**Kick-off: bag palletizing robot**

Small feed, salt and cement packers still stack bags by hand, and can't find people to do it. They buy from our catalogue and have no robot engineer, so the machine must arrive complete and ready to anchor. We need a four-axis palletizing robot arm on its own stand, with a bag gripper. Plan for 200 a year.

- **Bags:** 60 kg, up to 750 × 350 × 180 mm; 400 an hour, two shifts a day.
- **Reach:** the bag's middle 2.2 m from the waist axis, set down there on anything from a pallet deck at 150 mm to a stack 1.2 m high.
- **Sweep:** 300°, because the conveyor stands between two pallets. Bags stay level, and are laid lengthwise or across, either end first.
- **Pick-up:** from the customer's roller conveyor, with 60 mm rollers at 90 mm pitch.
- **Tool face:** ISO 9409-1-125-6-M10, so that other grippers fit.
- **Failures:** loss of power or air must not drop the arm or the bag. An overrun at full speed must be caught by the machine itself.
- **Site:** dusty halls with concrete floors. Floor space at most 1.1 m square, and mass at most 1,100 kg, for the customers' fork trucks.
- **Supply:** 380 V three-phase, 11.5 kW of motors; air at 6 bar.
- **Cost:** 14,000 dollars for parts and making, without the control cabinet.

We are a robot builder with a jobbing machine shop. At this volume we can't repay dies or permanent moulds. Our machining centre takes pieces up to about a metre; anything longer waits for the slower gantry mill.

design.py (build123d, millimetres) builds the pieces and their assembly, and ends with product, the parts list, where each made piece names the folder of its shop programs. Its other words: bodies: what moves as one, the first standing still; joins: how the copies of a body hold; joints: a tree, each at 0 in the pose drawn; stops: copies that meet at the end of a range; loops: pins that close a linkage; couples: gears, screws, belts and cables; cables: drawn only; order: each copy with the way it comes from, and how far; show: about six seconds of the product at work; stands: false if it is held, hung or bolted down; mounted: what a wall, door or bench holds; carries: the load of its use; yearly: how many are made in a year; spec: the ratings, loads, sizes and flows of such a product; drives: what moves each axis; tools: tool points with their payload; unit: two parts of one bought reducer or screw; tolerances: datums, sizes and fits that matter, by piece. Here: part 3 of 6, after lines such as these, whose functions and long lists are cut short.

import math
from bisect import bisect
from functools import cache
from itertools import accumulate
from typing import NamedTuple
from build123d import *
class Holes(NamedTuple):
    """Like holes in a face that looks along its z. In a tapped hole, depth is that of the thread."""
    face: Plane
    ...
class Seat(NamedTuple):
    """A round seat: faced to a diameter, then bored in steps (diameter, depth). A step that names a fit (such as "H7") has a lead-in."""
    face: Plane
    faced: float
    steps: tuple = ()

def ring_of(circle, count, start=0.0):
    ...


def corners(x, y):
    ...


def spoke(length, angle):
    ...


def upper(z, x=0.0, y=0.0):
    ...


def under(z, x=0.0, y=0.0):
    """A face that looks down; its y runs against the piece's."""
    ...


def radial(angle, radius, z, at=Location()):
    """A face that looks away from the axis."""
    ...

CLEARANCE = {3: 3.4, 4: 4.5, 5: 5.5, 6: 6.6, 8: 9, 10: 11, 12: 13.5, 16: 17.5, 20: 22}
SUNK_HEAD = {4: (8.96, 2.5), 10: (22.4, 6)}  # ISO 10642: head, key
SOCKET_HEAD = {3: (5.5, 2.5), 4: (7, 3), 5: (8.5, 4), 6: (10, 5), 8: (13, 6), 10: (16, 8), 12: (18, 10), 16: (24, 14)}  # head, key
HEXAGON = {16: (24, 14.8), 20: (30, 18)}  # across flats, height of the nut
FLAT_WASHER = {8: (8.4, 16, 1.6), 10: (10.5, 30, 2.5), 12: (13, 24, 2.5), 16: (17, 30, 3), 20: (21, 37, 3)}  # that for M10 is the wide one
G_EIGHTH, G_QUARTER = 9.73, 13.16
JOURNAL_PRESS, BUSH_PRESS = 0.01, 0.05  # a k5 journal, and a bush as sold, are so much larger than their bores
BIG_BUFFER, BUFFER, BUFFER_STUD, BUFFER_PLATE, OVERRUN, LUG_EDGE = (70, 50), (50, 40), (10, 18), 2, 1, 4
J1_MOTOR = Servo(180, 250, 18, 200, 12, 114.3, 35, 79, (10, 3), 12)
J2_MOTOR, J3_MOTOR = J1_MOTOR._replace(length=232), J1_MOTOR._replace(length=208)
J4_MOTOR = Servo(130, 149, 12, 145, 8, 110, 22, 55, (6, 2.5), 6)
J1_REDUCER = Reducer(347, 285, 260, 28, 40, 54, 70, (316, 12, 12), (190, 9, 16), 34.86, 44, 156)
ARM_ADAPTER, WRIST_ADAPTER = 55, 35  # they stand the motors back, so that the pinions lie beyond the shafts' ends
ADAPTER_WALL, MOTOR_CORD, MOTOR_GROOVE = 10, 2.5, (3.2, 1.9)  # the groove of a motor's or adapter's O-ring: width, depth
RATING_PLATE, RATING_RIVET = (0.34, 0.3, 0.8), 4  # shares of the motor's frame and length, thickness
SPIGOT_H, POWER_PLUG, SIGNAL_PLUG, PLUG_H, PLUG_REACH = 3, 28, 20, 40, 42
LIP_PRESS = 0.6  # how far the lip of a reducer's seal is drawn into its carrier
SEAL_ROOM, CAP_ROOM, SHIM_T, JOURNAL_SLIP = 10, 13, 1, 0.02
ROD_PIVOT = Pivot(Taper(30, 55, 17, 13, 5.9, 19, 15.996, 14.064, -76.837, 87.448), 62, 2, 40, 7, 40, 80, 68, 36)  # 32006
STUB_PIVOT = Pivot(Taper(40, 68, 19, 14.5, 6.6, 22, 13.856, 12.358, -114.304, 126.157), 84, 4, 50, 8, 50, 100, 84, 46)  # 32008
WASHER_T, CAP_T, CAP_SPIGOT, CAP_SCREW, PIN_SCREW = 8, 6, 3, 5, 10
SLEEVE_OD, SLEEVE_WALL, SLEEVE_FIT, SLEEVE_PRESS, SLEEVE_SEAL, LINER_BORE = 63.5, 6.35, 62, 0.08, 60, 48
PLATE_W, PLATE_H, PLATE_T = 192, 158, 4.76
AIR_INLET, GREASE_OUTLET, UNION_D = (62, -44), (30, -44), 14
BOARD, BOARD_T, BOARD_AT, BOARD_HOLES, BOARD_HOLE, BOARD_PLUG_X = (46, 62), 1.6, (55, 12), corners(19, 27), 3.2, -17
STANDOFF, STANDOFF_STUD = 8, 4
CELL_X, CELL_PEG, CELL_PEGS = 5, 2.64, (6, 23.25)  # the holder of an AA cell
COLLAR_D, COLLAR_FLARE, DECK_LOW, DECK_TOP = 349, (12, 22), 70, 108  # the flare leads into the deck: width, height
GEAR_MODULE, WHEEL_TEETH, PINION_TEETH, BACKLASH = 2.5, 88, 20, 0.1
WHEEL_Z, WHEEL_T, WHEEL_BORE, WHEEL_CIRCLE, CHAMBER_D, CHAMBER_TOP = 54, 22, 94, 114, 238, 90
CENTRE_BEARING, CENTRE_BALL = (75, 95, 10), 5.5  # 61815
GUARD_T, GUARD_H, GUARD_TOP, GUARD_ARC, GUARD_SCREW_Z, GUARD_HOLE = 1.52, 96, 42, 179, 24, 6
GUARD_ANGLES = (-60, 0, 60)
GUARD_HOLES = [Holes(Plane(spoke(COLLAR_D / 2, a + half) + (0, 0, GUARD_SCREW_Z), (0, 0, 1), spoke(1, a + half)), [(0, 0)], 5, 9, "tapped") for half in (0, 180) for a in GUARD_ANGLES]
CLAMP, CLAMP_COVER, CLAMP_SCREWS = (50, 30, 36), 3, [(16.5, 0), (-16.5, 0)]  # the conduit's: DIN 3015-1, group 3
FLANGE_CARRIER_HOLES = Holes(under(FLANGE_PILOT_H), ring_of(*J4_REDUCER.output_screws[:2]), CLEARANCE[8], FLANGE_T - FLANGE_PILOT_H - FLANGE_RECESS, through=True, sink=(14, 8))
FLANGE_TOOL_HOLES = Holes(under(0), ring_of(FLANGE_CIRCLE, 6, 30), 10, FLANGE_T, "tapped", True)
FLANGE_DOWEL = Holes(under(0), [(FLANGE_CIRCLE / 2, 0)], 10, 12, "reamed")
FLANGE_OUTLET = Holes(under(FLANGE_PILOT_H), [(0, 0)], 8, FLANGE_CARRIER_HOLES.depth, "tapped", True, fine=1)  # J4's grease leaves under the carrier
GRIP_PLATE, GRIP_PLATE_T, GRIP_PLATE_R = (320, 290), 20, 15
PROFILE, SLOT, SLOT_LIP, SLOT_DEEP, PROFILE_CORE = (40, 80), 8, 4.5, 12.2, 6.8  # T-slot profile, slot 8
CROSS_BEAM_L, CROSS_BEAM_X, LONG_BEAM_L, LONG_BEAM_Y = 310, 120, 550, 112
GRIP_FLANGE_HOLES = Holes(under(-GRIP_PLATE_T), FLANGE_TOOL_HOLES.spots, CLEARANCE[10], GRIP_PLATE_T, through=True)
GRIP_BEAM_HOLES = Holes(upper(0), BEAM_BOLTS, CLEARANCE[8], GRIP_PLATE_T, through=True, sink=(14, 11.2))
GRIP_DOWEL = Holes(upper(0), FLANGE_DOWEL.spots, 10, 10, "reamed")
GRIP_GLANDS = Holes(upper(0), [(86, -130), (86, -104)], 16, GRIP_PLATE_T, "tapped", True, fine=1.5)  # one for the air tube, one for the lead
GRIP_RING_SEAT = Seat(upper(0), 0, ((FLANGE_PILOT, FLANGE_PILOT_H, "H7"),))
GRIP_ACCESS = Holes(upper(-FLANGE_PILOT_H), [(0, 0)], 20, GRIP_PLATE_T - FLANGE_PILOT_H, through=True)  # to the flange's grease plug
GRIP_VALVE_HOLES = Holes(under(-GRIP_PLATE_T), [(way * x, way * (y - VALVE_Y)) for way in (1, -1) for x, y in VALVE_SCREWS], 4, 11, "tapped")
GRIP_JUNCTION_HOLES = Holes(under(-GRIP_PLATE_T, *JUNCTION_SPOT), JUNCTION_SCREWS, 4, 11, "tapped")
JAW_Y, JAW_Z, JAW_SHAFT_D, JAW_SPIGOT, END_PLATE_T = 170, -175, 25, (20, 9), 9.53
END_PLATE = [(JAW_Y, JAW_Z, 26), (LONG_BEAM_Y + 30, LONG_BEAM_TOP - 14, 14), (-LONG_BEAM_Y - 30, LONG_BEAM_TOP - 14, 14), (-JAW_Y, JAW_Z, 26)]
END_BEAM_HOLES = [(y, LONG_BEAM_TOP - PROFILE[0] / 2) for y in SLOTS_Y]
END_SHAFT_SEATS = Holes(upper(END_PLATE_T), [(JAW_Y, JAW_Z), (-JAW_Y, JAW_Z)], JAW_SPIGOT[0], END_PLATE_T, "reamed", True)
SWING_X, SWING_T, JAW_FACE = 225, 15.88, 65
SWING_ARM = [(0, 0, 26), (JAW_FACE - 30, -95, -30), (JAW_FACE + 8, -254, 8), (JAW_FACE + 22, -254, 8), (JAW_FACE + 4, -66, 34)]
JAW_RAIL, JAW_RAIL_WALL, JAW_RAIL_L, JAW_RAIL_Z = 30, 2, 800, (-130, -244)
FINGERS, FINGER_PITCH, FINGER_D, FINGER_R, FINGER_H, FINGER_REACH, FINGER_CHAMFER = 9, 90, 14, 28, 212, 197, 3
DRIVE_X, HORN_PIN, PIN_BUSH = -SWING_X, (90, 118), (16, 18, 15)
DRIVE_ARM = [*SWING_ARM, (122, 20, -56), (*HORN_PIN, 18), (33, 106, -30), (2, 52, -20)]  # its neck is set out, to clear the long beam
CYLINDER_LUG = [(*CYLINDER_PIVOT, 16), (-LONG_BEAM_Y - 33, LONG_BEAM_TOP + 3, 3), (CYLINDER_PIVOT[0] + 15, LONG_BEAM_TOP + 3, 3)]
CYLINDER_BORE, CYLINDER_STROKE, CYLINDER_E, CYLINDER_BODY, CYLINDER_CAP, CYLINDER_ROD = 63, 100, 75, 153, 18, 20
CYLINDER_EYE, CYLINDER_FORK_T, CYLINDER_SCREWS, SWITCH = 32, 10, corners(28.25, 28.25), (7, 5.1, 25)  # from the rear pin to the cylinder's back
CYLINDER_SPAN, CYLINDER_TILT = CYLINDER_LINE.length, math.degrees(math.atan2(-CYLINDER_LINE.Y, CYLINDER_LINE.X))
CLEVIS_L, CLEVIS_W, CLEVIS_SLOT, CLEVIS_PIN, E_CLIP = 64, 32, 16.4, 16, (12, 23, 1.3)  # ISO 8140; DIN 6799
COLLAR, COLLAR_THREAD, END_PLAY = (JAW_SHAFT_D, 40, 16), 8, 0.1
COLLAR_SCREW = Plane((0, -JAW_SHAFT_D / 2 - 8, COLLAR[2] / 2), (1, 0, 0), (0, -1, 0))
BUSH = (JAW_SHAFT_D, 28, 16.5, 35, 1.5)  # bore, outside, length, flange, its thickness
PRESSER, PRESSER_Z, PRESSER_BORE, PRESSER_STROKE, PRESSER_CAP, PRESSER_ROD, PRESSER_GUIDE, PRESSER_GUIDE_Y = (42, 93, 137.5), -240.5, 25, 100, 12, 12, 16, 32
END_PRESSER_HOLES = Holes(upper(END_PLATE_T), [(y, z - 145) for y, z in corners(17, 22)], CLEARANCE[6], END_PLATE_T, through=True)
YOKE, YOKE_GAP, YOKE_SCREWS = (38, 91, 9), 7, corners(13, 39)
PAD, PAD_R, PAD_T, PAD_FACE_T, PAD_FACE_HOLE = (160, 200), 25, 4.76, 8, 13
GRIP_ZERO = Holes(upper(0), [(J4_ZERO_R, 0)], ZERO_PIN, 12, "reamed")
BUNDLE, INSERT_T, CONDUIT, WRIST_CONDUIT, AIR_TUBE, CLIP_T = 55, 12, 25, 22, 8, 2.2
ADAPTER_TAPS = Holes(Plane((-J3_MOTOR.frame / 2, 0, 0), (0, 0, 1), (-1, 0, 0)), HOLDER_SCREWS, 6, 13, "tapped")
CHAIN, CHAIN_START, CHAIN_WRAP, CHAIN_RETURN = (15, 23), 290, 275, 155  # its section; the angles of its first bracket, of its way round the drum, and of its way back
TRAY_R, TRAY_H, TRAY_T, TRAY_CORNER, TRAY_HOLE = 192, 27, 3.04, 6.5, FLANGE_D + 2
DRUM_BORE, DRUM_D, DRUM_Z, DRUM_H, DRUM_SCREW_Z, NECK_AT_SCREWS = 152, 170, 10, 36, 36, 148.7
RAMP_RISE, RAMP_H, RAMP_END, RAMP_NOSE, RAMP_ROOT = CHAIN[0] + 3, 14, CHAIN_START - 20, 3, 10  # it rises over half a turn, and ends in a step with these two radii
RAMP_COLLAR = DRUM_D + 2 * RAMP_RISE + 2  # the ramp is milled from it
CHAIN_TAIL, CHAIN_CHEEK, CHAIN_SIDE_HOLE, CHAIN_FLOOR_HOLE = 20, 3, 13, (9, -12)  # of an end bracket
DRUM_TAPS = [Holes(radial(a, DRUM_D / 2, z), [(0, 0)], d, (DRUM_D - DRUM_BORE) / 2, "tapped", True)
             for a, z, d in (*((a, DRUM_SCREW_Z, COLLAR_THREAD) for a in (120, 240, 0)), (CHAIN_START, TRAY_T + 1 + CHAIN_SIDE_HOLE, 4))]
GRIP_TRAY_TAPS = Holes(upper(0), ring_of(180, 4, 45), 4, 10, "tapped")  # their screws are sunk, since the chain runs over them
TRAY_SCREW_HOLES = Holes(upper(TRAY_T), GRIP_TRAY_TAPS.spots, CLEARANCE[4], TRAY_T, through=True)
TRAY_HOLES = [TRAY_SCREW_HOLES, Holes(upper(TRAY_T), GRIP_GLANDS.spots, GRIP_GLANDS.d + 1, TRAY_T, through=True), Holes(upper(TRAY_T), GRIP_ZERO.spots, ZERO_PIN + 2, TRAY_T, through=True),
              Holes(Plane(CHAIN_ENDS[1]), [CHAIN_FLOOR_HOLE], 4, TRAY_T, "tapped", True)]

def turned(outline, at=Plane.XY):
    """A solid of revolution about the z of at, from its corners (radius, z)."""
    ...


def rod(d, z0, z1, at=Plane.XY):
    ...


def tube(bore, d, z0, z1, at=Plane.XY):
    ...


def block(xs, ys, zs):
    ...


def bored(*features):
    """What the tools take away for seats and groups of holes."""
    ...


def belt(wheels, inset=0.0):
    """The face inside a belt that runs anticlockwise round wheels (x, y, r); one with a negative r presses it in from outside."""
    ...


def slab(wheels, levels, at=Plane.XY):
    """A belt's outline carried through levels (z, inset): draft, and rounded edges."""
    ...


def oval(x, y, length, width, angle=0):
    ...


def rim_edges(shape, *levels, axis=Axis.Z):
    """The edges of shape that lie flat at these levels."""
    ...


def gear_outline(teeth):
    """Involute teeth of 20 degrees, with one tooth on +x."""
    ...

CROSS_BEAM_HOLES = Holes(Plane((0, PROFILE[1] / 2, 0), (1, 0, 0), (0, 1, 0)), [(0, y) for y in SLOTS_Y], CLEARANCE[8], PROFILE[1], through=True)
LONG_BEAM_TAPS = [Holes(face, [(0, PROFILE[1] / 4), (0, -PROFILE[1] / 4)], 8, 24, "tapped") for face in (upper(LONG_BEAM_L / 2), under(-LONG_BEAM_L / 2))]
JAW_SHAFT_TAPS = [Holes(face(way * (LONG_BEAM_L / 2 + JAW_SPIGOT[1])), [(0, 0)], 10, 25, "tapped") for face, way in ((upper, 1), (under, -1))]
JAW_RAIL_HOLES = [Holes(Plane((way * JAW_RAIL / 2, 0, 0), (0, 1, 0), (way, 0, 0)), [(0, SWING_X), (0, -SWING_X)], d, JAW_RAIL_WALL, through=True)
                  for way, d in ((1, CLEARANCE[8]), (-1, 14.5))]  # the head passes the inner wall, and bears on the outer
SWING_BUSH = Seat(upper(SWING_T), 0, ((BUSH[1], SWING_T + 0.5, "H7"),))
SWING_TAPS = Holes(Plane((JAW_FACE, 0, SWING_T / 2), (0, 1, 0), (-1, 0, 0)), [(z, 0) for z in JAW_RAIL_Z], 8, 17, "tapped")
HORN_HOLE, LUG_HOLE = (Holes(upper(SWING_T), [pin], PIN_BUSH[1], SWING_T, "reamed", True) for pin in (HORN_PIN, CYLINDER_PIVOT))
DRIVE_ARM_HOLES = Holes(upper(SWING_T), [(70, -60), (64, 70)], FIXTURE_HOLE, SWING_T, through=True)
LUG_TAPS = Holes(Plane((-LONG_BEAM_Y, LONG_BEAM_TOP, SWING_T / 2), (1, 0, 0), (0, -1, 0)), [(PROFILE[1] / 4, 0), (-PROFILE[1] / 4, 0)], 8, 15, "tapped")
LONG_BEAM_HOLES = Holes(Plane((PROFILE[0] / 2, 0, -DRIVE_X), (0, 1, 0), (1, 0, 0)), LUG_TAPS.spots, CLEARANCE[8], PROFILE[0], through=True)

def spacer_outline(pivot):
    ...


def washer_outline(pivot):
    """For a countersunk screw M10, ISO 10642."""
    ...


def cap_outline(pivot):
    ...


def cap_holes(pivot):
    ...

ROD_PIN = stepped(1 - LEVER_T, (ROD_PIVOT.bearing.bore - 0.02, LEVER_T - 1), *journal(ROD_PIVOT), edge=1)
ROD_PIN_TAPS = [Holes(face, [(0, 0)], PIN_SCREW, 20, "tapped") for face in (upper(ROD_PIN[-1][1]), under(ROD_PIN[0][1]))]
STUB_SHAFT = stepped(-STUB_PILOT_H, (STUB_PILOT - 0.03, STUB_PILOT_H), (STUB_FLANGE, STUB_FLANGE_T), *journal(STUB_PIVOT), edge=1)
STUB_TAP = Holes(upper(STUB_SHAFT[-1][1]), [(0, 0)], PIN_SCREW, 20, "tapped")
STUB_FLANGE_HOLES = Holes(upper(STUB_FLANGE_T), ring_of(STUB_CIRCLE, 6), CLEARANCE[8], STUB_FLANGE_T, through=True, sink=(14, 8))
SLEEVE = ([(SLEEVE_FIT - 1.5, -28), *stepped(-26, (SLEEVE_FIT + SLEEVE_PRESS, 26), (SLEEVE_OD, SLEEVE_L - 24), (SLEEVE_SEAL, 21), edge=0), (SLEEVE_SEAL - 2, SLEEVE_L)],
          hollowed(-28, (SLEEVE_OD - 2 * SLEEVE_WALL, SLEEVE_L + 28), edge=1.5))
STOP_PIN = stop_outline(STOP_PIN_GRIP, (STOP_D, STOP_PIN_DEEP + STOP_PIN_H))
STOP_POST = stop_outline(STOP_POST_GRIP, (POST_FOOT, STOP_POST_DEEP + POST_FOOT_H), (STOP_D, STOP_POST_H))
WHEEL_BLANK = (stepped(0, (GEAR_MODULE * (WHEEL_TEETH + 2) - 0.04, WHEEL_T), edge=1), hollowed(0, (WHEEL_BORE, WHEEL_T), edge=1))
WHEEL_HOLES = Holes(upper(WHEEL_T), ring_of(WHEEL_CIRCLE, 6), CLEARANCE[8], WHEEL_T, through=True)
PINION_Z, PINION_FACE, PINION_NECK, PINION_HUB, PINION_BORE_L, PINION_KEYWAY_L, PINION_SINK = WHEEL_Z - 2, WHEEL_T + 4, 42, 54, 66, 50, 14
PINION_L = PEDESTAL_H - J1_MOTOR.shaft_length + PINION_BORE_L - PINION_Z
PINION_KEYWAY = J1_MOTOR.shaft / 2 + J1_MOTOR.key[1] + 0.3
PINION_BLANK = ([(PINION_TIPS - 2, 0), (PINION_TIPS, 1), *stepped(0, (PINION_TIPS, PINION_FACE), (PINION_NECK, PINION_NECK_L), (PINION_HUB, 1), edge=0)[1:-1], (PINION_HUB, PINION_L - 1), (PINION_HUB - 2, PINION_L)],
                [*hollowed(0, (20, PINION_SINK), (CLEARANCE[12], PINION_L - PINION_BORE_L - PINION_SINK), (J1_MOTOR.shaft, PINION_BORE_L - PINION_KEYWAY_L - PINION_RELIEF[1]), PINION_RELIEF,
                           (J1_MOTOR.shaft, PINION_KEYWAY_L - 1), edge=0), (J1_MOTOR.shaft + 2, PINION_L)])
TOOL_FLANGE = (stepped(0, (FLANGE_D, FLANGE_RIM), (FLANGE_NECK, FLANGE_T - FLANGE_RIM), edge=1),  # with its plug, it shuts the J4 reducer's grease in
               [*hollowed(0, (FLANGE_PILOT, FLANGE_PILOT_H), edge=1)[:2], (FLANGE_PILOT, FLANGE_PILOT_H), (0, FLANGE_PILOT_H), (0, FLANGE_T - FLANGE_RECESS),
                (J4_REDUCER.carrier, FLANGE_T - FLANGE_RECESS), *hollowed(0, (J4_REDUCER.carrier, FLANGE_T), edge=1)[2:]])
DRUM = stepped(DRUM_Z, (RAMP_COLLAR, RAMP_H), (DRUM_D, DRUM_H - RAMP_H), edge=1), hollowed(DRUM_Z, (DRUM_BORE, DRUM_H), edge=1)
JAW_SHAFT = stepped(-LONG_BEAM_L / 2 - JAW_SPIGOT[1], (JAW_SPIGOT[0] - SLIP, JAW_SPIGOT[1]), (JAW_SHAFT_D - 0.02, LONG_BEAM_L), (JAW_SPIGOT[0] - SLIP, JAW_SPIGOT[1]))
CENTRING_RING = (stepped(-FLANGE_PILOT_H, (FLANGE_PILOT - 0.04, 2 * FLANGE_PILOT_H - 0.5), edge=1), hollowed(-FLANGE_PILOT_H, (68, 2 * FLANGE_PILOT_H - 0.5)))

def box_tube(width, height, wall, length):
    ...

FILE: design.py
def make_battery_board():
    with BuildPart() as board:
        with BuildSketch():
            Rectangle(*BOARD)
            with Locations(*BOARD_HOLES):
                Circle(BOARD_HOLE / 2, mode=Mode.SUBTRACT)
            with Locations(*[(CELL_X + x, y) for x, y in corners(*CELL_PEGS)[::2]]):
                Circle(CELL_PEG / 2, mode=Mode.SUBTRACT)
        extrude(amount=BOARD_T)
    return board.part


def make_neck_guard():
    """Half of the band that hides the J1 reducer."""
    with BuildPart() as guard:
        with BuildSketch(Plane(Rot(0, 0, -GUARD_ARC / 2) * Plane.XZ.location)):
            with Locations((COLLAR_D / 2 + GUARD_T / 2, GUARD_TOP - GUARD_H / 2)):
                Rectangle(GUARD_T, GUARD_H)
        revolve(axis=Axis.Z, revolution_arc=GUARD_ARC)
        add([rod(GUARD_HOLE, -3, 4, hole.face) for hole in GUARD_HOLES[:len(GUARD_ANGLES)]], mode=Mode.SUBTRACT)
    return guard.part


def lathe_work(outside, inside, *holes):
    """A turned piece from its outer and inner outlines, each (diameter, z) upward, with the holes that are made afterwards."""
    with BuildPart() as piece:
        with BuildSketch(Plane.XZ):
            with BuildLine():
                Polyline(*[(d / 2, z) for d, z in outside + (inside[::-1] or [(0, outside[-1][1]), (0, outside[0][1])])], close=True)
            make_face()
        revolve(axis=Axis.Z)
        if holes:
            add(bored(*holes), mode=Mode.SUBTRACT)
    return piece.part


def make_cable_sleeve():
    return lathe_work(*SLEEVE)


def make_stop_pin():
    return lathe_work(*STOP_PIN)


def make_stop_post():
    return lathe_work(*STOP_POST)


def make_j1_wheel():
    with BuildPart() as wheel:
        add(lathe_work(*WHEEL_BLANK, WHEEL_HOLES))
        extrude(gear_outline(WHEEL_TEETH), WHEEL_T, dir=(0, 0, 1), mode=Mode.INTERSECT)
    return wheel.part


def make_j1_pinion():
    with BuildPart() as pinion:
        add(lathe_work(*PINION_BLANK))
        with BuildSketch(Plane.XY.offset(-1)):
            Circle(GEAR_MODULE * PINION_TEETH)
            add(gear_outline(PINION_TEETH), mode=Mode.SUBTRACT)
        extrude(amount=PINION_FACE + 3, mode=Mode.SUBTRACT)
        add(block((0, PINION_KEYWAY), (-J1_MOTOR.keyway / 2, J1_MOTOR.keyway / 2), (PINION_L - PINION_KEYWAY_L - 2, PINION_L)), mode=Mode.SUBTRACT)
    return pinion.part


# ======================================================================================================== pivots and flange

def make_rod_pin():
    return lathe_work(ROD_PIN, [], *ROD_PIN_TAPS)


def make_stub_shaft():
    return lathe_work(STUB_SHAFT, [], STUB_TAP, STUB_FLANGE_HOLES)


def make_rod_spacer():
    return lathe_work(*spacer_outline(ROD_PIVOT))


def make_stub_spacer():
    return lathe_work(*spacer_outline(STUB_PIVOT))


def make_rod_washer():
    return lathe_work(*washer_outline(ROD_PIVOT))


def make_stub_washer():
    return lathe_work(*washer_outline(STUB_PIVOT))


def make_rod_cap():
    return lathe_work(*cap_outline(ROD_PIVOT), cap_holes(ROD_PIVOT))


def make_stub_cap():
    return lathe_work(*cap_outline(STUB_PIVOT), cap_holes(STUB_PIVOT))


def make_tool_flange():
    return lathe_work(*TOOL_FLANGE, FLANGE_CARRIER_HOLES, FLANGE_TOOL_HOLES, FLANGE_DOWEL, FLANGE_OUTLET)


def o_ring_groove(m, z=0.0):
    return tube(m.groove, m.groove + 2 * MOTOR_GROOVE[0], z - MOTOR_GROOVE[1], z + 1)


def adapter_features(m, thickness):
    """The seat for the motor's spigot with the way for the input gear, and the holes for the motor's screws."""
    return (Seat(under(0), 0, ((m.spigot, SPIGOT_H + 2, "H7"), (m.spigot - 2 * ADAPTER_WALL, thickness + SPIGOT_H + 0.5))),
            Holes(under(0), ring_of(m.circle, 4, 45), CLEARANCE[m.screw], thickness, through=True))


def motor_adapter(m, thickness, *holes):
    """It has the outline of the motor's flange, which lies on z = 0, and repeats its spigot and its O-ring's groove."""
    with BuildPart() as adapter:
        with BuildSketch():
            RectangleRounded(m.frame, m.frame, m.corner)
        extrude(amount=thickness)
        add(turned([(0, 0), (m.spigot / 2 - 0.02, 0), (m.spigot / 2 - 0.02, SPIGOT_H - 0.5), (m.spigot / 2 - 0.52, SPIGOT_H), (0, SPIGOT_H)], upper(thickness)))
        add(o_ring_groove(m, thickness), mode=Mode.SUBTRACT)
        add(bored(*adapter_features(m, thickness), *holes), mode=Mode.SUBTRACT)
    return adapter.part


def make_arm_adapter():
    return motor_adapter(J2_MOTOR, ARM_ADAPTER, ADAPTER_TAPS)


def make_wrist_adapter():
    return motor_adapter(J4_MOTOR, WRIST_ADAPTER)


def make_centring_ring():
    return lathe_work(*CENTRING_RING)


def drum_spiral():
    """Half a turn of the drum's round, half a turn of ramp, and the step between them."""
    with BuildSketch() as spiral:
        with BuildLine():
            level = CenterArc((0, 0), DRUM_D / 2, RAMP_END, 180)
            ramp = CenterArc(spoke(RAMP_RISE / 2, RAMP_END), (DRUM_D + RAMP_RISE) / 2, RAMP_END - 180, 180)
            Line(ramp @ 1, level @ 0)
        make_face()
        for corner, r in ((ramp @ 1, RAMP_NOSE), (level @ 0, RAMP_ROOT)):
            fillet(spiral.vertices().sort_by_distance(corner)[0], r)
    return spiral.sketch


def make_chain_drum():
    """Three set screws centre it on the wrist's neck."""
    spiral = drum_spiral()
    with BuildPart() as drum:
        add(lathe_work(*DRUM))
        with BuildSketch(upper(DRUM_Z)):
            Circle(RAMP_COLLAR)
            add(spiral, mode=Mode.SUBTRACT)
        extrude(amount=RAMP_H, mode=Mode.SUBTRACT)
        add(bored(*DRUM_TAPS), mode=Mode.SUBTRACT)
    return drum.part


def make_chain_tray():
    with BuildPart() as tray:
        with BuildSketch(Plane.XZ):
            with BuildLine():
                FilletPolyline((TRAY_HOLE / 2, TRAY_T), (TRAY_R, TRAY_T), (TRAY_R, TRAY_H), radius=TRAY_CORNER)
                Line((TRAY_R, TRAY_H), (TRAY_R + TRAY_T, TRAY_H))
                FilletPolyline((TRAY_R + TRAY_T, TRAY_H), (TRAY_R + TRAY_T, 0), (TRAY_HOLE / 2, 0), radius=TRAY_CORNER + TRAY_T)
                Line((TRAY_HOLE / 2, 0), (TRAY_HOLE / 2, TRAY_T))
            make_face()
        revolve(axis=Axis.Z)
        add(bored(*TRAY_HOLES), mode=Mode.SUBTRACT)
        head, r = SUNK_HEAD[GRIP_TRAY_TAPS.d][0] / 2, TRAY_SCREW_HOLES.d / 2
        add([turned([(0, 1), (head, 1), (head, 0), (r, r - head), (0, r - head)], Plane(place)) for place in TRAY_SCREW_HOLES.places()], mode=Mode.SUBTRACT)
    return tray.part


# ======================================================================================================== gripper

def make_gripper_plate():
    with BuildPart() as plate:
        with BuildSketch():
            RectangleRounded(*GRIP_PLATE, GRIP_PLATE_R)
        extrude(amount=-GRIP_PLATE_T)
        add(bored(GRIP_RING_SEAT, GRIP_FLANGE_HOLES, GRIP_BEAM_HOLES, GRIP_DOWEL, GRIP_ZERO, GRIP_VALVE_HOLES, GRIP_JUNCTION_HOLES, GRIP_GLANDS, GRIP_TRAY_TAPS, GRIP_ACCESS), mode=Mode.SUBTRACT)
    return plate.part


def profile_section():
    """Aluminium profile 40 x 80 with six slots of size 8 and two core holes."""
    width, height = PROFILE
    slot = [(SLOT / 2, 1), (SLOT / 2, -SLOT_LIP), (10, -SLOT_LIP), (10, -7), (4.8, -SLOT_DEEP)]
    with BuildSketch() as section:
        Rectangle(width, height)
        chamfer(section.vertices(), 2)
        mouths = [((side * width / 2, y), -90 * side) for side in (1, -1) for y in (height / 4, -height / 4)] + [((0, height / 2), 0), ((0, -height / 2), 180)]
        with Locations(*[Location(at, turn) for at, turn in mouths]):
            Polygon(*[(-x, y) for x, y in slot], *slot[::-1], align=None, mode=Mode.SUBTRACT)
        with Locations((0, height / 4), (0, -height / 4)):
            Circle(PROFILE_CORE / 2, mode=Mode.SUBTRACT)
        Rectangle(26, 12, mode=Mode.SUBTRACT)
    return section.sketch


def make_cross_beam():
    with BuildPart() as beam:
        extrude(profile_section(), CROSS_BEAM_L / 2, both=True)
        add(bored(CROSS_BEAM_HOLES), mode=Mode.SUBTRACT)
    return beam.part


def make_long_beam():
    with BuildPart() as beam:
        extrude(profile_section(), LONG_BEAM_L / 2, both=True)
        add([rod(8, -taps.depth, 1, Plane(place)) for taps in LONG_BEAM_TAPS for place in taps.places()], mode=Mode.SUBTRACT)
        add(bored(LONG_BEAM_HOLES), mode=Mode.SUBTRACT)
    return beam.part


def end_plate_outline():
    with BuildSketch() as outline:
        add(belt(END_PLATE))
        with Locations(*END_BEAM_HOLES):
            Circle(CLEARANCE[8] / 2, mode=Mode.SUBTRACT)
        with Locations(*END_SHAFT_SEATS.spots):
            Circle(END_SHAFT_SEATS.d / 2 - 0.5, mode=Mode.SUBTRACT)
    return outline.sketch


def make_end_plate():
    with BuildPart() as plate:
        extrude(end_plate_outline(), END_PLATE_T, dir=(0, 0, 1))
        add(bored(END_SHAFT_SEATS, END_PRESSER_HOLES), mode=Mode.SUBTRACT)
    return plate.part


def make_jaw_shaft():
    return lathe_work(JAW_SHAFT, [], *JAW_SHAFT_TAPS)

def make_cylinder_lug():
    """It stands on a long beam, and bears the rear fork of the opposite jaw's cylinder."""
    with BuildPart() as lug:
        extrude(belt(CYLINDER_LUG), SWING_T, dir=(0, 0, 1))
        add(bored(LUG_HOLE, LUG_TAPS), mode=Mode.SUBTRACT)
    return lug.part


def pad_outline(hole):
    with BuildSketch() as outline:
        RectangleRounded(*PAD, PAD_R)
        with Locations(*YOKE_SCREWS):
            Circle(hole / 2, mode=Mode.SUBTRACT)
    return outline.sketch


def make_presser_pad():
    with BuildPart() as pad:
        extrude(pad_outline(CLEARANCE[6]), PAD_T)
    return pad.part


def make_pad_face():
    """The heads of the pad's screws lie in its holes."""
    with BuildPart() as face:
        extrude(pad_outline(PAD_FACE_HOLE), PAD_FACE_T)
    return face.part


def jaw_arm(outline, *holes):
    with BuildPart() as arm:
        extrude(belt(outline), SWING_T, dir=(0, 0, 1))
        add(bored(SWING_BUSH, SWING_TAPS, *holes), mode=Mode.SUBTRACT)
    return arm.part


def make_swing_arm():
    return jaw_arm(SWING_ARM)


def make_drive_arm():
    return jaw_arm(DRIVE_ARM, HORN_HOLE, DRIVE_ARM_HOLES)


def make_jaw_rail():
    with BuildPart() as rail:
        add(box_tube(JAW_RAIL, JAW_RAIL, JAW_RAIL_WALL, JAW_RAIL_L))
        add(bored(*JAW_RAIL_HOLES), mode=Mode.SUBTRACT)
    return rail.part


def make_finger():
    """A round tine, bent inward under the bag. It hangs from the origin."""
    with BuildPart() as finger:
        with BuildLine(Plane.XZ):
            FilletPolyline((0, 0), (0, -FINGER_H), (-FINGER_REACH, -FINGER_H), radius=FINGER_R)
        with BuildSketch():
            Circle(FINGER_D / 2)
        sweep()
        chamfer(finger.faces().filter_by(GeomType.PLANE).edges(), FINGER_CHAMFER)
    return finger.part


# ======================================================================================================== bought units, drawn simply

def balls_between(bore, outside, z0, z1, count):
    """A ball bearing as one body: both rings and the balls."""
    ring, pitch = (outside - bore) * 0.28, (bore + outside) / 2
    with BuildPart() as bearing:
        add([tube(bore, bore + ring, z0, z1), tube(outside - ring, outside, z0, z1)])
        with Locations(*[(x, y, (z0 + z1) / 2) for x, y in ring_of(pitch, count)]):
            Sphere(min((outside - bore) * 0.14, (z1 - z0) * 0.48))
    return bearing.part


def servo_layout(m):
    """Where the housing ends behind the flange, then the brake's cover; the stator's diameter and bore, and the rotor's journal."""
    return -0.62 * m.length, -0.85 * m.length, m.frame - 26, 0.54 * m.frame, m.shaft + 5


def servo_sockets(m):
    """Power and brake, then encoder: each socket's plane, looking out of the motor's side, and its thread."""
    housing, cover, *_ = servo_layout(m)
    return [(Plane((0, m.frame / 2 + 4, housing + 0.12 * m.length), (0, 0, 1), (0, 1, 0)), POWER_PLUG), (Plane((0, m.frame / 2, (housing + cover) / 2 - 4), (0, 0, 1), (0, 1, 0)), SIGNAL_PLUG)]


@cache
def make_servo_frame(m):
    housing, cover, stator, _, journal_d = servo_layout(m)
    with BuildPart() as frame:
        with BuildSketch():
            RectangleRounded(m.frame, m.frame, m.corner)
            with Locations(*ring_of(m.circle, 4, 45)):
                Circle(CLEARANCE[m.screw] / 2, mode=Mode.SUBTRACT)
        extrude(amount=-m.flange)
        for start, end, inset in ((-m.flange, housing, 0), (housing, cover, 2)):  # the stator's housing, then the brake's
            with BuildSketch(Plane.XY.offset(start)) as barrel:
                Rectangle(m.frame - 4 - 2 * inset, m.frame - 4 - 2 * inset)
                with PolarLocations(m.circle / 2 + 40 - m.screw - inset, 4, 45):
                    Rectangle(80, 120, mode=Mode.SUBTRACT)  # the corners are off, for the screws
                fillet(barrel.vertices(), 8)
            extrude(amount=end - start)
        add(turned([(0, cover), (m.frame * 0.34, cover), (m.frame * 0.32, 8 - m.length), (m.frame * 0.28, -m.length), (0, -m.length)]))
        add(turned([(0, 0), (m.spigot / 2 - 0.02, 0), (m.spigot / 2 - 0.02, SPIGOT_H - 0.5), (m.spigot / 2 - 0.5, SPIGOT_H), (0, SPIGOT_H)]))
        for face, thread in servo_sockets(m):
            add([block((-thread * 0.7, thread * 0.7), (-thread * 0.7, thread * 0.7), (-12, 0)).moved(face.location), rod(thread, 0, 14, face)])
        seat = 2 * journal_d
        add(turned([(0, 5), (journal_d / 2 + 0.5, 5), (journal_d / 2 + 0.5, -4), (seat / 2, -4), (seat / 2, -m.flange - 2), (stator / 2, -m.flange - 2), (stator / 2, housing + 18), (seat / 2, housing + 18),
                    (seat / 2, housing + 4), (journal_d / 2 + 3, housing + 4), (journal_d / 2 + 3, housing - 2), (m.frame * 0.38, housing - 2), (m.frame * 0.38, cover + 5), (m.frame * 0.21, cover + 5),
                    (m.frame * 0.21, 4 - m.length), (0, 4 - m.length)]), mode=Mode.SUBTRACT)
        add(o_ring_groove(m), mode=Mode.SUBTRACT)
        add([block((x - 2, x + 2), (m.frame / 2 - 4, m.frame / 2), (housing + 6, -m.flange - 8)).rotate(Axis.Z, a)
             for a in (90, 180, 270) for x in (m.frame * k / 14 for k in range(-2, 3))], mode=Mode.SUBTRACT)  # cooling ribs
        add([rod(m.frame * 0.12, -m.length - 1.5, 1 - m.length), *(rod(7, -m.length - 2.5, 1 - m.length, upper(0, x, y)) for x, y in ring_of(m.frame * 0.48, 4, 45))])  # the encoder cap's plug and screws
    return frame.part


@cache
def make_rating_plate(m):
    """Riveted over the ribs on one side of the frame."""
    width, length = RATING_PLATE[0] * m.frame, RATING_PLATE[1] * m.length
    face = Plane((2 - m.frame / 2, 0, (servo_layout(m)[0] - m.flange) / 2), (0, 1, 0), (-1, 0, 0))
    with BuildPart() as plate:
        with BuildSketch(face):
            RectangleRounded(width, length, 2)
        extrude(amount=RATING_PLATE[2])
        with BuildSketch(face):
            with Locations(*corners(width / 2 - RATING_RIVET, length / 2 - RATING_RIVET)):
                Circle(RATING_RIVET / 2)
        extrude(amount=2 * RATING_PLATE[2])
    return plate.part


@cache
def make_servo_stator(m):
    housing, _, stator, bore, _ = servo_layout(m)
    front, back, head = -m.flange - 4, housing + 20, m.frame * 0.09
    with BuildPart() as windings:
        add(tube(bore, stator, back + head, front - head))
        add(tube(bore + 8, stator - 14, back, front))
    return windings.part


@cache
def make_servo_rotor(m):
    housing, cover, _, bore, journal_d = servo_layout(m)
    front, back, head, r = -m.flange - 4, housing + 20, m.frame * 0.09, journal_d / 2 - 0.03
    with BuildPart() as rotor:
        add(turned([(0, m.shaft_length), (m.shaft / 2 - 1, m.shaft_length), (m.shaft / 2 - 0.01, m.shaft_length - 1), (m.shaft / 2 - 0.01, SPIGOT_H), (r, SPIGOT_H), (r, -m.flange - 0.1), (r + 3, -m.flange - 0.1),
                    (r + 3, front - head), (bore / 2 - 1, front - head), (bore / 2 - 1, back + head), (r + 3, back + head), (r + 3, housing + 18.1), (r, housing + 18.1), (r, housing - 2.2),
                    (m.frame * 0.3, housing - 2.2), (m.frame * 0.3, housing - 8), (r - 5, housing - 8), (r - 5, cover + 5), (4.5, cover + 5), (4.5, cover - 12), (0, cover - 12)]))  # magnets, then the brake's disc
        with BuildSketch(Plane((0, 0, m.shaft_length * 0.46), (0, 0, 1), (1, 0, 0))):
            SlotOverall(m.shaft_length * 0.56, m.key_width)
        extrude(amount=m.shaft / 2 + m.key[1])
        add(rod(m.end_screw, m.shaft_length - 2.5 * m.end_screw, m.shaft_length), mode=Mode.SUBTRACT)
    return rotor.part


@cache
def make_servo_bearing(m):
    journal_d = servo_layout(m)[4]
    return balls_between(journal_d, 2 * journal_d, 0, min(m.flange - 4, 14), 10)


@cache
def make_servo_brake(m):
    housing, cover, _, _, journal_d = servo_layout(m)
    with BuildPart() as brake:
        add(tube(journal_d, m.frame * 0.76, cover + 5, housing - 8.3))
        add(tube(m.frame * 0.42, m.frame * 0.6, cover + 12, housing - 15), mode=Mode.SUBTRACT)  # the coil's room
    return brake.part


@cache
def make_servo_encoder(m):
    cover = servo_layout(m)[1]
    with BuildPart() as encoder:
        add([tube(10, m.frame * 0.42, cover + 2, cover + 5), rod(m.frame * 0.3, 8 - m.length, cover + 2)])
        add(rod(10, cover - 13, cover + 5), mode=Mode.SUBTRACT)
    return encoder.part


@cache
def make_servo_plug(thread):
    """A right-angled plug; the cable leaves toward +x."""
    with BuildPart() as plug:
        add([rod(thread + 8, 2, 20), rod(thread + 1, 20, PLUG_H)])
        with Locations((0, 0, PLUG_H)):
            Sphere(thread / 2 + 1.5)
        add(rod(thread, 0, PLUG_REACH, Plane((0, 0, PLUG_H), z_dir=(1, 0, 0))))
        add(rod(thread, 0, 14), mode=Mode.SUBTRACT)
    return plug.part


def reducer_layout(r):
    """A reducer's inside: z at each share of its length, the case's bore, the carrier's journals, the cranks' circle and the cranks."""
    return (lambda share: -r.rear + share * (r.rear + r.output)), r.carrier + 0.45 * (r.pilot - r.carrier), 0.86 * r.carrier, r.cranks, 0.09 * r.carrier


def reducer_cord(r):
    return 2.5 if r.pilot > 200 else 1.5


def centre_hole(r):
    return CENTRE_BEARING[0] + 0.2 if r is J1_REDUCER else r.pinion + 2


def face_ring(r):
    """The O-ring in the output face lies just inside the screws, so that no grease reaches their holes."""
    circle, _, thread = r.output_screws
    return circle - thread - 8


@cache
def make_reducer_case(r):
    z, bore, *_ = reducer_layout(r)
    circle, count, thread = r.case_screws
    cord = reducer_cord(r)
    with BuildPart() as case:
        add(turned([(bore / 2, -r.rear), (r.pilot / 2 - 1, -r.rear), (r.pilot / 2 - 0.02, 1 - r.rear), (r.pilot / 2 - 0.02, 0), (r.outside / 2, 0), (r.outside / 2, r.flange), (r.pilot / 2 - 0.02, r.flange),
                    (r.pilot / 2 - 0.02, r.front), (bore / 2, r.front), (bore / 2, z(0.66)), (bore / 2 - 2.5, z(0.66)), (bore / 2 - 2.5, z(0.34)), (bore / 2, z(0.34))]))
        add([rod(r.carrier * 0.036, z(0.35), z(0.65), upper(0, x, y)) for x, y in ring_of(bore - 5, r.pins)])  # ring pins
        add([rod(CLEARANCE[thread], -1, r.flange + 1, upper(0, x, y)) for x, y in ring_of(circle, count)], mode=Mode.SUBTRACT)
        add(tube(r.pilot - 1.6 * cord, r.pilot + 2, -8 - 0.7 * cord, -8 + 0.7 * cord), mode=Mode.SUBTRACT)  # O-ring groove
    return case.part


def carrier_posts(r, play):
    return [slab(oval(*tuple(spoke(r.carrier * 0.3, a))[:2], r.carrier * 0.34 + play, r.carrier * 0.17 + play, a + 90), [(-r.rear, 0), (r.output, 0)]) for a in (60, 180, 300)]


@cache
def make_reducer_carrier(r):
    z, _, journal_d, cranks, crank = reducer_layout(r)
    circle, count, thread = r.output_screws
    hole, j, cord = centre_hole(r) / 2, journal_d / 2 - 0.04, reducer_cord(r)
    with BuildPart() as carrier:
        add(turned([(hole, z(0.15)), (r.carrier / 2 - 3, z(0.15)), (r.carrier / 2 - 3, z(0.2) - 0.05), (j, z(0.2) - 0.05), (j, z(0.34)), (hole, z(0.34))]))
        add(turned([(hole, z(0.66)), (j, z(0.66)), (j, z(0.8) + 0.05), (r.carrier / 2 - 0.02, z(0.8) + 0.05), (r.carrier / 2 - 0.02, r.output - 1), (r.carrier / 2 - 1, r.output), (hole, r.output)]))
        add([post & rod(r.carrier, z(0.3), z(0.7)) for post in carrier_posts(r, 0)])
        add([rod(crank, z(0), z(0.72), upper(0, x, y)) for x, y in ring_of(cranks, 3)], mode=Mode.SUBTRACT)
        add([rod(thread, r.output - output_thread(r), r.output, upper(0, x, y)) for x, y in ring_of(circle, count)], mode=Mode.SUBTRACT)
        add(tube(face_ring(r) - 1.4 * cord, face_ring(r) + 1.4 * cord, r.output - 0.78 * cord, r.output), mode=Mode.SUBTRACT)  # O-ring groove
    return carrier.part


def output_thread(r):
    return min(0.27 * (r.rear + r.output), 2 * r.output_screws[2])


@cache
def make_reducer_disc(r):
    """A cycloid disc has one lobe less than the ring has pins; they are drawn shallow, clear of them."""
    z, bore, _, cranks, crank = reducer_layout(r)
    tip, depth = (bore - 5 - r.carrier * 0.036) / 2 - 0.3, r.carrier * 0.012
    with BuildPart() as disc:
        with BuildSketch():
            Circle(tip)
            with PolarLocations(tip + depth * 1.2, r.pins - 1):
                Circle(depth * 2.2, mode=Mode.SUBTRACT)
            Circle(centre_hole(r) / 2 + 1, mode=Mode.SUBTRACT)
            with Locations(*ring_of(cranks, 3)):
                Circle(crank * 0.75, mode=Mode.SUBTRACT)
        extrude(amount=z(0.495) - z(0.35))
        add(carrier_posts(r, r.carrier * 0.02), mode=Mode.SUBTRACT)
    return disc.part


@cache
def make_reducer_crank(r):
    """One of the three cranks, with its spur gear at the pitch diameter."""
    z, _, _, cranks, crank = reducer_layout(r)
    with BuildPart() as shaft:
        add([rod(cranks - r.pinion - 1, z(0.01), z(0.13)), rod(crank, z(0.13), z(0.72)), rod(crank * 1.5, z(0.35), z(0.65))])
    return shaft.part


@cache
def make_reducer_bearing(r):
    z, bore, journal_d, *_ = reducer_layout(r)
    return balls_between(journal_d, bore, 0, z(0.14) - z(0), 24)


def make_reducer_seal(r):
    z, bore, *_ = reducer_layout(r)
    return make_lip_seal(r.carrier - 2 * LIP_PRESS, bore, min(r.front - z(0.8) - 0.5, 10))


def make_case_o_ring(r):
    with BuildPart() as ring:
        with Locations((0, 0, -8)):
            Torus(r.pilot / 2 - 0.3 * reducer_cord(r), reducer_cord(r) / 2)
    return ring.part


def make_carrier_o_ring(r):
    with BuildPart() as ring:
        with Locations((0, 0, r.output - 0.39 * reducer_cord(r))):
            Torus(face_ring(r) / 2, reducer_cord(r) / 2)
    return ring.part


def input_gear_end(r, m, gap):
    """How far the pinion's end lies from the motor's flange, which is gap before the reducer."""
    return round(gap + 0.15 * (r.rear + r.output))


@cache
def make_input_gear(r, m, gap):
    """A keyed hub on the motor's shaft, and beyond the shaft's end the pinion, at its pitch diameter. z = 0 on the motor's flange."""
    end, hole = input_gear_end(r, m, gap), CLEARANCE[m.end_screw] / 2
    with BuildPart() as gear:
        add(turned([(m.shaft / 2, SPIGOT_H + 4), (m.hub / 2, SPIGOT_H + 4), (m.hub / 2, gap - 2), (r.pinion / 2, gap - 2), (r.pinion / 2, end), (hole, end), (hole, m.shaft_length), (m.shaft / 2, m.shaft_length)]))
        add(block((0, m.shaft / 2 + m.key[1] + 0.3), (-m.keyway / 2, m.keyway / 2), (0, m.shaft_length * 0.8)), mode=Mode.SUBTRACT)
    return gear.part


def make_centre_gear():
    """The J1 reducer's hollow input gear, in the turntable's coordinates."""
    z, bore, journal_d = reducer_layout(J1_REDUCER)[0], SLEEVE_OD + 3, CENTRE_BEARING[0]
    with BuildPart() as gear:
        add(turned([(bore / 2, -z(0.3)), (journal_d / 2, -z(0.3)), (journal_d / 2, -z(0.15) + 0.1), (J1_REDUCER.pinion / 2, -z(0.15) + 0.1), (J1_REDUCER.pinion / 2, WHEEL_Z - 12), (65, WHEEL_Z - 12), (65, WHEEL_Z),
                    (WHEEL_BORE / 2 - 0.01, WHEEL_Z), (WHEEL_BORE / 2 - 0.01, WHEEL_Z + WHEEL_T - 1), (40, WHEEL_Z + WHEEL_T - 1), (40, CHAMBER_TOP), ((journal_d + JOURNAL_PRESS) / 2, CHAMBER_TOP),
                    ((journal_d + JOURNAL_PRESS) / 2, CHAMBER_TOP + CENTRE_BEARING[2]), (bore / 2, CHAMBER_TOP + CENTRE_BEARING[2])]))
        add([rod(8, WHEEL_Z - 12, WHEEL_Z, upper(0, x, y)) for x, y in WHEEL_HOLES.spots], mode=Mode.SUBTRACT)
    return gear.part


def make_bearing_ring(size, outer):
    """The row of balls is a bead on the inner ring, and runs in the outer ring's groove"""
    bore, outside, width = size
    with BuildPart() as ring:
        add(tube(bore + 0.3 * (outside - bore) + 0.1, outside, 0, width) if outer else tube(bore, bore + 0.3 * (outside - bore), 0, width))
        with Locations((0, 0, width / 2)):
            Torus((bore + outside) / 4, (CENTRE_BALL + 0.1 * outer) / 2, mode=Mode.SUBTRACT if outer else Mode.ADD)
    return ring.part


@cache
def make_taper_cup(b):
    slope = math.tan(math.radians(b.angle))
    with BuildPart() as cup:
        add(turned([(0.04 - b.apex * slope, 0), (b.outside / 2 - 1, 0), (b.outside / 2, 1), (b.outside / 2, b.cup), (0.04 + (b.cup - b.apex) * slope, b.cup)]))
    return cup.part


@cache
def make_taper_cone(b):
    """The inner ring with its rollers; its back is at z = width."""
    half = math.radians(b.angle - b.lean)
    slope, long, low, high = math.tan(math.radians(b.lean) - half), 0.68 * b.width, 0.13 * b.width, 0.81 * b.width
    r_low, r_high = (low - b.apex) * slope + 0.05, (high - b.apex) * slope + 0.05
    with BuildPart() as cone:
        with Locations(*[Rot(0, 0, 360 * k / b.rollers) * Pos(0, 0, b.apex) * Rot(0, b.lean, 0) * Pos(0, 0, b.slant) for k in range(b.rollers)]):
            Cone((b.slant - long / 2) * math.tan(half), (b.slant + long / 2) * math.tan(half), long)
        add(turned([(b.bore / 2, 0), (r_low + 0.12 * b.roller, 0), (r_low + 0.12 * b.roller, low), (r_low, low), (r_high, high), (r_high + 0.35 * b.roller, high), (r_high + 0.35 * b.roller, b.width),
                    (b.bore / 2 + 1, b.width), (b.bore / 2, b.width - 1)]))
    return cone.part


@cache
def make_shim_pack(pivot):
    with BuildPart() as shims:
        add(tube(pivot.bearing.bore + 0.1, pivot.abutment, 0, SHIM_T))
    return shims.part


@cache
def make_lip_seal(shaft, outside, width):
    """The air side lies on z = 0."""
    r, h = shaft / 2, (outside - shaft) / 2
    shell = [(0.93, 0), (1, 0.1), (1, 0.9), (0.93, 1), (0.76, 1), (0.72, 0.95), (0.72, 0.28)]
    lip = [(0.3, 0.28), (0.25, 0.42), (0.3, 0.56), (0.36, 0.8), (0.3, 0.95), (0.23, 0.95), (0, 0.72), (0.2, 0.28), (0.22, 0)]
    with BuildPart() as seal:
        add(turned([(r + a * h, b * width) for a, b in shell] + [(r + a * min(width, h), b * width) for a, b in lip]))
    return seal.part


@cache
def make_o_ring(bore, cord):
    with BuildPart() as ring:
        Torus((bore + cord) / 2, cord / 2)
    return ring.part


@cache
def make_cap_screw(d, length):
    """ISO 4762."""
    head, key = SOCKET_HEAD[d]
    with BuildPart() as screw:
        add(turned([(0, -length), (d / 2 - 0.6, -length), (d / 2, 0.6 - length), (d / 2, 0), (head / 2, 0), (head / 2, 0.9 * d), (head / 2 - 0.1 * d, d), (0, d)]))
        with BuildSketch(Plane.XY.offset(d)):
            RegularPolygon(key / 2, 6, major_radius=False)
        extrude(amount=-0.55 * d, mode=Mode.SUBTRACT)
    return screw.part


@cache
def make_countersunk_screw(d=PIN_SCREW, length=25):
    """ISO 10642."""
    head, key = SUNK_HEAD[d]
    with BuildPart() as screw:
        add(turned([(0, -length), (0.4 * d, -length), (d / 2, 0.1 * d - length), (d / 2, (d - head) / 2), (head / 2, 0), (0, 0)]))
        with BuildSketch():
            RegularPolygon(key / 2, 6, major_radius=False)
        extrude(amount=-0.44 * d, mode=Mode.SUBTRACT)
    return screw.part


@cache
def make_nut(d):
    flats, height = HEXAGON[d]
    with BuildPart() as nut:
        with BuildSketch():
            RegularPolygon(flats / 2, 6, major_radius=False)
        extrude(amount=height)
        add(turned([(d / 2, 0), (flats / 2, 0), (flats * 0.6, 0.12 * height), (flats * 0.6, 0.88 * height), (flats / 2, height), (d / 2, height)]), mode=Mode.INTERSECT)
    return nut.part


@cache
def make_washer(d):
    bore, outside, thickness = FLAT_WASHER[d]
    with BuildPart() as washer:
        add(tube(bore, outside, 0, thickness))
    return washer.part


@cache
def make_stud(d, length):
    with BuildPart() as stud:
        add(turned([(0, 0), (d / 2 - 1.5, 0), (d / 2, -1.5), (d / 2, 1.5 - length), (d / 2 - 1.5, -length), (0, -length)]))
    return stud.part


@cache
def make_dowel(d, length):
    with BuildPart() as dowel:
        add(turned([(0, 0), (d / 2 - 1, 0), (d / 2, 1), (d / 2, length - 1), (d / 2 - 1, length), (0, length)]))
    return dowel.part


@cache
def make_grease_nipple():
    """DIN 71412 A, M8x1."""
    with BuildPart() as nipple:
        with BuildSketch():
            RegularPolygon(4.5, 6, major_radius=False)
        extrude(amount=3)
        add(turned([(0, -5.5), (4, -5.5), (4, 3), (2.4, 5), (2.4, 6.5), (3.25, 8), (2.2, 10.5), (0, 10.5)]))
    return nipple.part


@cache
def make_drain_plug():
    """DIN 908, M8x1."""
    with BuildPart() as plug:
        add(turned([(0, -8), (3.3, -8), (4, -7.3), (4, 0), (6, 0), (6, 2.5), (5.5, 3), (0, 3)]))
        with BuildSketch(Plane.XY.offset(3)):
            RegularPolygon(2, 6, major_radius=False)
        extrude(amount=-4, mode=Mode.SUBTRACT)
    return plug.part


def make_glued_tube(bore, outside, length):
    """A length of bought plastic tube."""
    with BuildPart() as piece:
        add(tube(bore, outside, 0, length))
    return piece.part


def make_earth_lug():
    """A ring terminal with a toothed face; its lead leaves toward +y."""
    with BuildPart() as lug:
        add([rod(12, 0, 1), block((-2.4, 2.4), (0, 12), (0, 1)), rod(5.6, 10, 20, Plane((0, 0, 3), z_dir=(0, 1, 0)))])
        add(rod(6.4, -1, 2), mode=Mode.SUBTRACT)
    return lug.part


@cache
def make_p_clip(d):
    """A lined clip with its screw at the origin; the bundle runs along y at clip_centre."""
    x, _, z = clip_centre(d)
    with BuildPart() as clip:
        add(tube(d, 2 * z, -7.5, 7.5, Plane((x, 0, z), z_dir=(0, 1, 0))))
        add(block((x + 1, 7.5), (-7.4, 7.4), (0, CLIP_T)))
        add(rod(6.4, -1, 3), mode=Mode.SUBTRACT)
    return clip.part


def clip_centre(d):
    return (-d / 2 - 9, 0, d / 2 + 2.8)


@cache
def make_conduit_clamp():
    """Both halves and the cover plate, drawn tight; the conduit runs along y, through flared mouths."""
    length, width, height = CLAMP
    r, half = CONDUIT / 2, width / 2
    with BuildPart() as clamp:
        with BuildSketch():
            RectangleRounded(length, width, 5)
            with Locations(*CLAMP_SCREWS):
                Circle(CLEARANCE[6] / 2, mode=Mode.SUBTRACT)
        extrude(amount=height + CLAMP_COVER)
        add(turned([(0, -half), (r + 2.5, -half), (r, 5 - half), (r, half - 5), (r + 2.5, half), (0, half)], Plane((0, 0, height / 2), z_dir=(0, 1, 0))), mode=Mode.SUBTRACT)
        with BuildSketch(*(Plane.XY.offset(z) for z in (height / 2 - 0.3, height - 0.6))):  # the seams
            Rectangle(length, width)
            RectangleRounded(length - 2, width - 2, 4, mode=Mode.SUBTRACT)
        extrude(amount=0.6, mode=Mode.SUBTRACT)
    return clamp.part


@cache
def make_stop_buffer(size):
    """It is bonded to a steel plate with a stud."""
    (d, length), (stud, long) = size, BUFFER_STUD
    with BuildPart() as buffer:
        Cylinder(d / 2, length, align=(Align.CENTER, Align.CENTER, Align.MIN))
        fillet(rim_edges(buffer, length), 4)
        add(tube(d - 1, d + 1, BUFFER_PLATE, BUFFER_PLATE + 0.6), mode=Mode.SUBTRACT)
        add(turned([(0, -long), (stud / 2 - 1, -long), (stud / 2, 1 - long), (stud / 2, 0), (0, 0)]))
    return buffer.part


@cache
def make_chain_bracket():
    """It is screwed on by its back or by its lower cheek; the chain leaves toward +y."""
    (wide, high), t = CHAIN, CHAIN_CHEEK
    with BuildPart() as bracket:
        add(block((0, wide), (-CHAIN_TAIL, 14), (0, high)))
        add([block((t, wide), (-CHAIN_TAIL, 14), (t, high - t)), block((t, wide), (-CHAIN_TAIL, 6), (t, high))], mode=Mode.SUBTRACT)
        add([rod(CLEARANCE[4], 0, t, at) for at in (upper(0, *CHAIN_FLOOR_HOLE), radial(0, 0, CHAIN_SIDE_HOLE))], mode=Mode.SUBTRACT)
    return bracket.part


def make_panel_socket(c):
    """The housing of a heavy-duty connector, with its insert and its locking lever shut."""
    x, y = c.hood[0] / 2, c.hood[1] / 2
    with BuildPart() as socket:
        with BuildSketch():
            RectangleRounded(*c.flange, 4)
            with Locations(*c.spots):
                Circle(CLEARANCE[4] / 2, mode=Mode.SUBTRACT)
        extrude(amount=4)
        with BuildSketch():
            RectangleRounded(*c.hood, 4)
        extrude(amount=22)
        with BuildSketch():
            RectangleRounded(c.cut[0] - 4, c.cut[1] - 4, 3)
        extrude(amount=-16)
        for end in (x + 0.2, -x - 1.7):
            add(slab([(0, 13, 6), (y + 4, 32, 4), (0, 30, 6)], [(end, 0), (end + 1.5, 0)], Plane.YZ))
        add([rod(6, -x - 2, x + 2, Plane.YZ.shift_origin((0, 0, 13))), rod(7, -x - 1, x + 1, Plane.YZ.shift_origin((0, y + 4, 32)))])
        add(rod(5, -x - 2, x + 2, Plane.YZ.shift_origin((0, 0, 30))), mode=Mode.SUBTRACT)
    return socket.part


def make_plug_hood(c):
    with BuildPart() as hood:
        with BuildSketch(Plane.XY.offset(22)):
            RectangleRounded(*c.hood, 4)
        extrude(amount=38, taper=4)
        fillet(rim_edges(hood, 60), 1.2)
        add(turned([(0, 59), (14, 59), (14, 70), (11, 78), (0, 78)]))  # the gland
        add(rod(4.9, -c.hood[0] / 2 - 2, c.hood[0] / 2 + 2, Plane.YZ.shift_origin((0, 0, 30))))  # the pegs that the lever holds
    return hood.part


def make_blanking_plug():
    with BuildPart() as plug:
        add(turned([(0, -18), (3.3, -18), (AIR_TUBE / 2, -17), (AIR_TUBE / 2, 0), (5, 0), (5, 12), (0, 12)]))
    return plug.part


def make_bulkhead_union():
    """A push-in bulkhead union, without its nut."""
    with BuildPart() as union:
        add(rod(UNION_D, -18, PLATE_T + 16))
        with BuildSketch(Plane.XY.offset(PLATE_T)):
            RegularPolygon(8.5, 6, major_radius=False)
        extrude(amount=5)
        add(rod(8, -18, PLATE_T + 16), mode=Mode.SUBTRACT)
    return union.part


def make_union_nut():
    with BuildPart() as nut:
        with BuildSketch():
            RegularPolygon(8.5, 6, major_radius=False)
            Circle(UNION_D / 2, mode=Mode.SUBTRACT)
        extrude(amount=-4)
    return nut.part


@cache
def make_standoff():
    """Brass, M3, with a stud at one end."""
    with BuildPart() as standoff:
        with BuildSketch():
            RegularPolygon(2.75, 6, major_radius=False)
        extrude(amount=STANDOFF)
        add(rod(3, -STANDOFF_STUD, 0))
        add(rod(3, STANDOFF - 6, STANDOFF), mode=Mode.SUBTRACT)
    return standoff.part


@cache
def make_slot_nut():
    with BuildPart() as nut:
        with BuildSketch(Plane.YZ):
            Polygon((-6.75, 0), (-6.75, -4), (-4.35, -6.4), (4.35, -6.4), (6.75, -4), (6.75, 0), (3.9, 0), (3.9, 1.2), (-3.9, 1.2), (-3.9, 0), align=None)
        extrude(amount=11, both=True)
        add(rod(8, -7, 2), mode=Mode.SUBTRACT)
    return nut.part


@cache
def make_bush():
    bore, outside, length, flange, t = BUSH
    r = (outside + BUSH_PRESS) / 2
    with BuildPart() as bush:
        add(turned([(bore / 2 + 0.02, t), (flange / 2, t), (flange / 2, 0), (r, 0), (r, t + 1 - length), (r - 0.5, t - length), (bore / 2 + 0.02, t - length)]))
    return bush.part


@cache
def make_pin_bush():
    bore, outside, length = PIN_BUSH
    with BuildPart() as bush:
        add(tube(bore + 0.04, outside + BUSH_PRESS, -length / 2, length / 2))
    return bush.part


@cache
def make_shaft_collar():
    """DIN 705 A."""
    bore, outside, width = COLLAR
    with BuildPart() as collar:
        add(tube(bore, outside, 0, width))
        add(rod(COLLAR_THREAD, -10, 0, COLLAR_SCREW), mode=Mode.SUBTRACT)
    return collar.part


@cache
def make_set_screw():
    """ISO 4026 M8x8."""
    r = COLLAR_THREAD / 2
    with BuildPart() as screw:
        add(turned([(0, -8), (r - 1.25, -8), (r, -6.75), (r, -0.5), (r - 0.5, 0), (0, 0)]))
        with BuildSketch():
            RegularPolygon(2, 6, major_radius=False)
        extrude(amount=-4, mode=Mode.SUBTRACT)
    return screw.part


def cylinder_ports():
    return [Plane((0, CYLINDER_E / 2, z), (-1, 0, 0), (0, 1, 0)) for z in (CYLINDER_EYE + CYLINDER_CAP / 2, CYLINDER_EYE + CYLINDER_BODY - CYLINDER_CAP / 2)]


@cache
def make_cylinder_body():
    """The origin is that of its rear pin, which lies along y; the rod points to +z, and x is up."""
    rear, front, half = CYLINDER_EYE, CYLINDER_EYE + CYLINDER_BODY, CLEVIS_W / 2
    with BuildPart() as body:
        for z, length in ((rear - CYLINDER_FORK_T, CYLINDER_FORK_T + CYLINDER_CAP), (front - CYLINDER_CAP, CYLINDER_CAP)):
            with BuildSketch(Plane.XY.offset(z)):
                RectangleRounded(CYLINDER_E, CYLINDER_E, 5)
            extrude(amount=length)
        with BuildSketch(Plane.XY.offset(rear)):
            RectangleRounded(CYLINDER_E - 3, CYLINDER_E - 3, 6)
            with PolarLocations(CYLINDER_E / 2 - 1.5, 4):
                Rectangle(6, 5.2, mode=Mode.SUBTRACT)  # sensor slots
        extrude(amount=CYLINDER_BODY)
        with BuildSketch(*(Plane.XZ.offset(y) for y in (-half, CLEVIS_SLOT / 2))):  # the rear fork
            add(belt([(0, 0, half), (half + 4, rear - 6, 3), (-half - 4, rear - 6, 3)]))
            Circle(CLEVIS_PIN / 2, mode=Mode.SUBTRACT)
        extrude(amount=half - CLEVIS_SLOT / 2, dir=(0, -1, 0))
        add([rod(13, -4, 0, upper(rear - CYLINDER_FORK_T, x, y)) for x, y in CYLINDER_SCREWS])
        add([rod(CYLINDER_BORE, rear + CYLINDER_CAP, front - CYLINDER_CAP), rod(CYLINDER_ROD + 0.1, front - CYLINDER_CAP, front)], mode=Mode.SUBTRACT)
        add([rod(G_QUARTER, -10, 0, port) for port in cylinder_ports()], mode=Mode.SUBTRACT)
    return body.part


@cache
def make_cylinder_rod():
    """Piston, rod and rod clevis, drawn fully out."""
    low, fork, half = CYLINDER_EYE + CYLINDER_CAP + CYLINDER_STROKE, CYLINDER_SPAN - CLEVIS_L, CLEVIS_W / 2
    with BuildPart() as piston:
        add([rod(CYLINDER_BORE - 0.1, low, CYLINDER_EYE + CYLINDER_BODY - CYLINDER_CAP), rod(CYLINDER_ROD, low, fork), rod(26, fork, fork + 22)])
        add(block((-half, half), (-half, half), (fork + 22, CYLINDER_SPAN + 19)))
        add([block((-half, half), (-CLEVIS_SLOT / 2, CLEVIS_SLOT / 2), (CYLINDER_SPAN - CLEVIS_W, CYLINDER_SPAN + 19)),
             rod(CLEVIS_PIN, -half, half, Plane((0, 0, CYLINDER_SPAN), z_dir=(0, 1, 0)))], mode=Mode.SUBTRACT)
    return piston.part


def switch_places():
    """In the cylinder's lower slot, under the piston when the jaw is open and when it is shut; the leads leave toward each other."""
    middle = Rot(0, 0, 180) * Pos(CYLINDER_E / 2 - 4.5, 0, CYLINDER_EYE + CYLINDER_BODY / 2)
    return [middle * Rot(turn, 0, 0) * Pos(0, 0, 5 - CYLINDER_STROKE / 2) for turn in (0, 180)]


@cache
def make_cylinder_switch():
    high, wide, long = SWITCH
    with BuildPart() as switch:
        add(block((0, high), (-wide / 2, wide / 2), (-long / 2, long / 2)))
    return switch.part


@cache
def make_clevis_pin():
    r, groove, near, far = CLEVIS_PIN / 2 - 0.03, E_CLIP[0] / 2, -CLEVIS_W - 0.1, -CLEVIS_W - 0.15 - E_CLIP[2]
    with BuildPart() as pin:
        add(turned([(0, 3), (r + 3, 3), (r + 3, 0), (r, 0), (r, near), (groove, near), (groove, far), (r, far), (r, far - 2.5), (r - 1, far - 3.5), (0, far - 3.5)]))
    return pin.part


@cache
def make_e_clip():
    """It is open toward +y."""
    bore, outside, thickness = E_CLIP
    with BuildPart() as clip:
        add(tube(bore, outside, 0, thickness))
        add(block((-0.42 * bore, 0.42 * bore), (0, outside), (-1, 2)), mode=Mode.SUBTRACT)
    return clip.part


def presser_ports():
    return [Plane((-PRESSER[0] / 2, 0, z), (0, 1, 0), (-1, 0, 0)) for z in (PRESSER_CAP - PRESSER[2], -PRESSER_CAP)]


def presser_taps():
    return [Plane((PRESSER[0] / 2, y, PRESSER_Z - z), z_dir=(1, 0, 0)) for y, z in END_PRESSER_HOLES.spots]
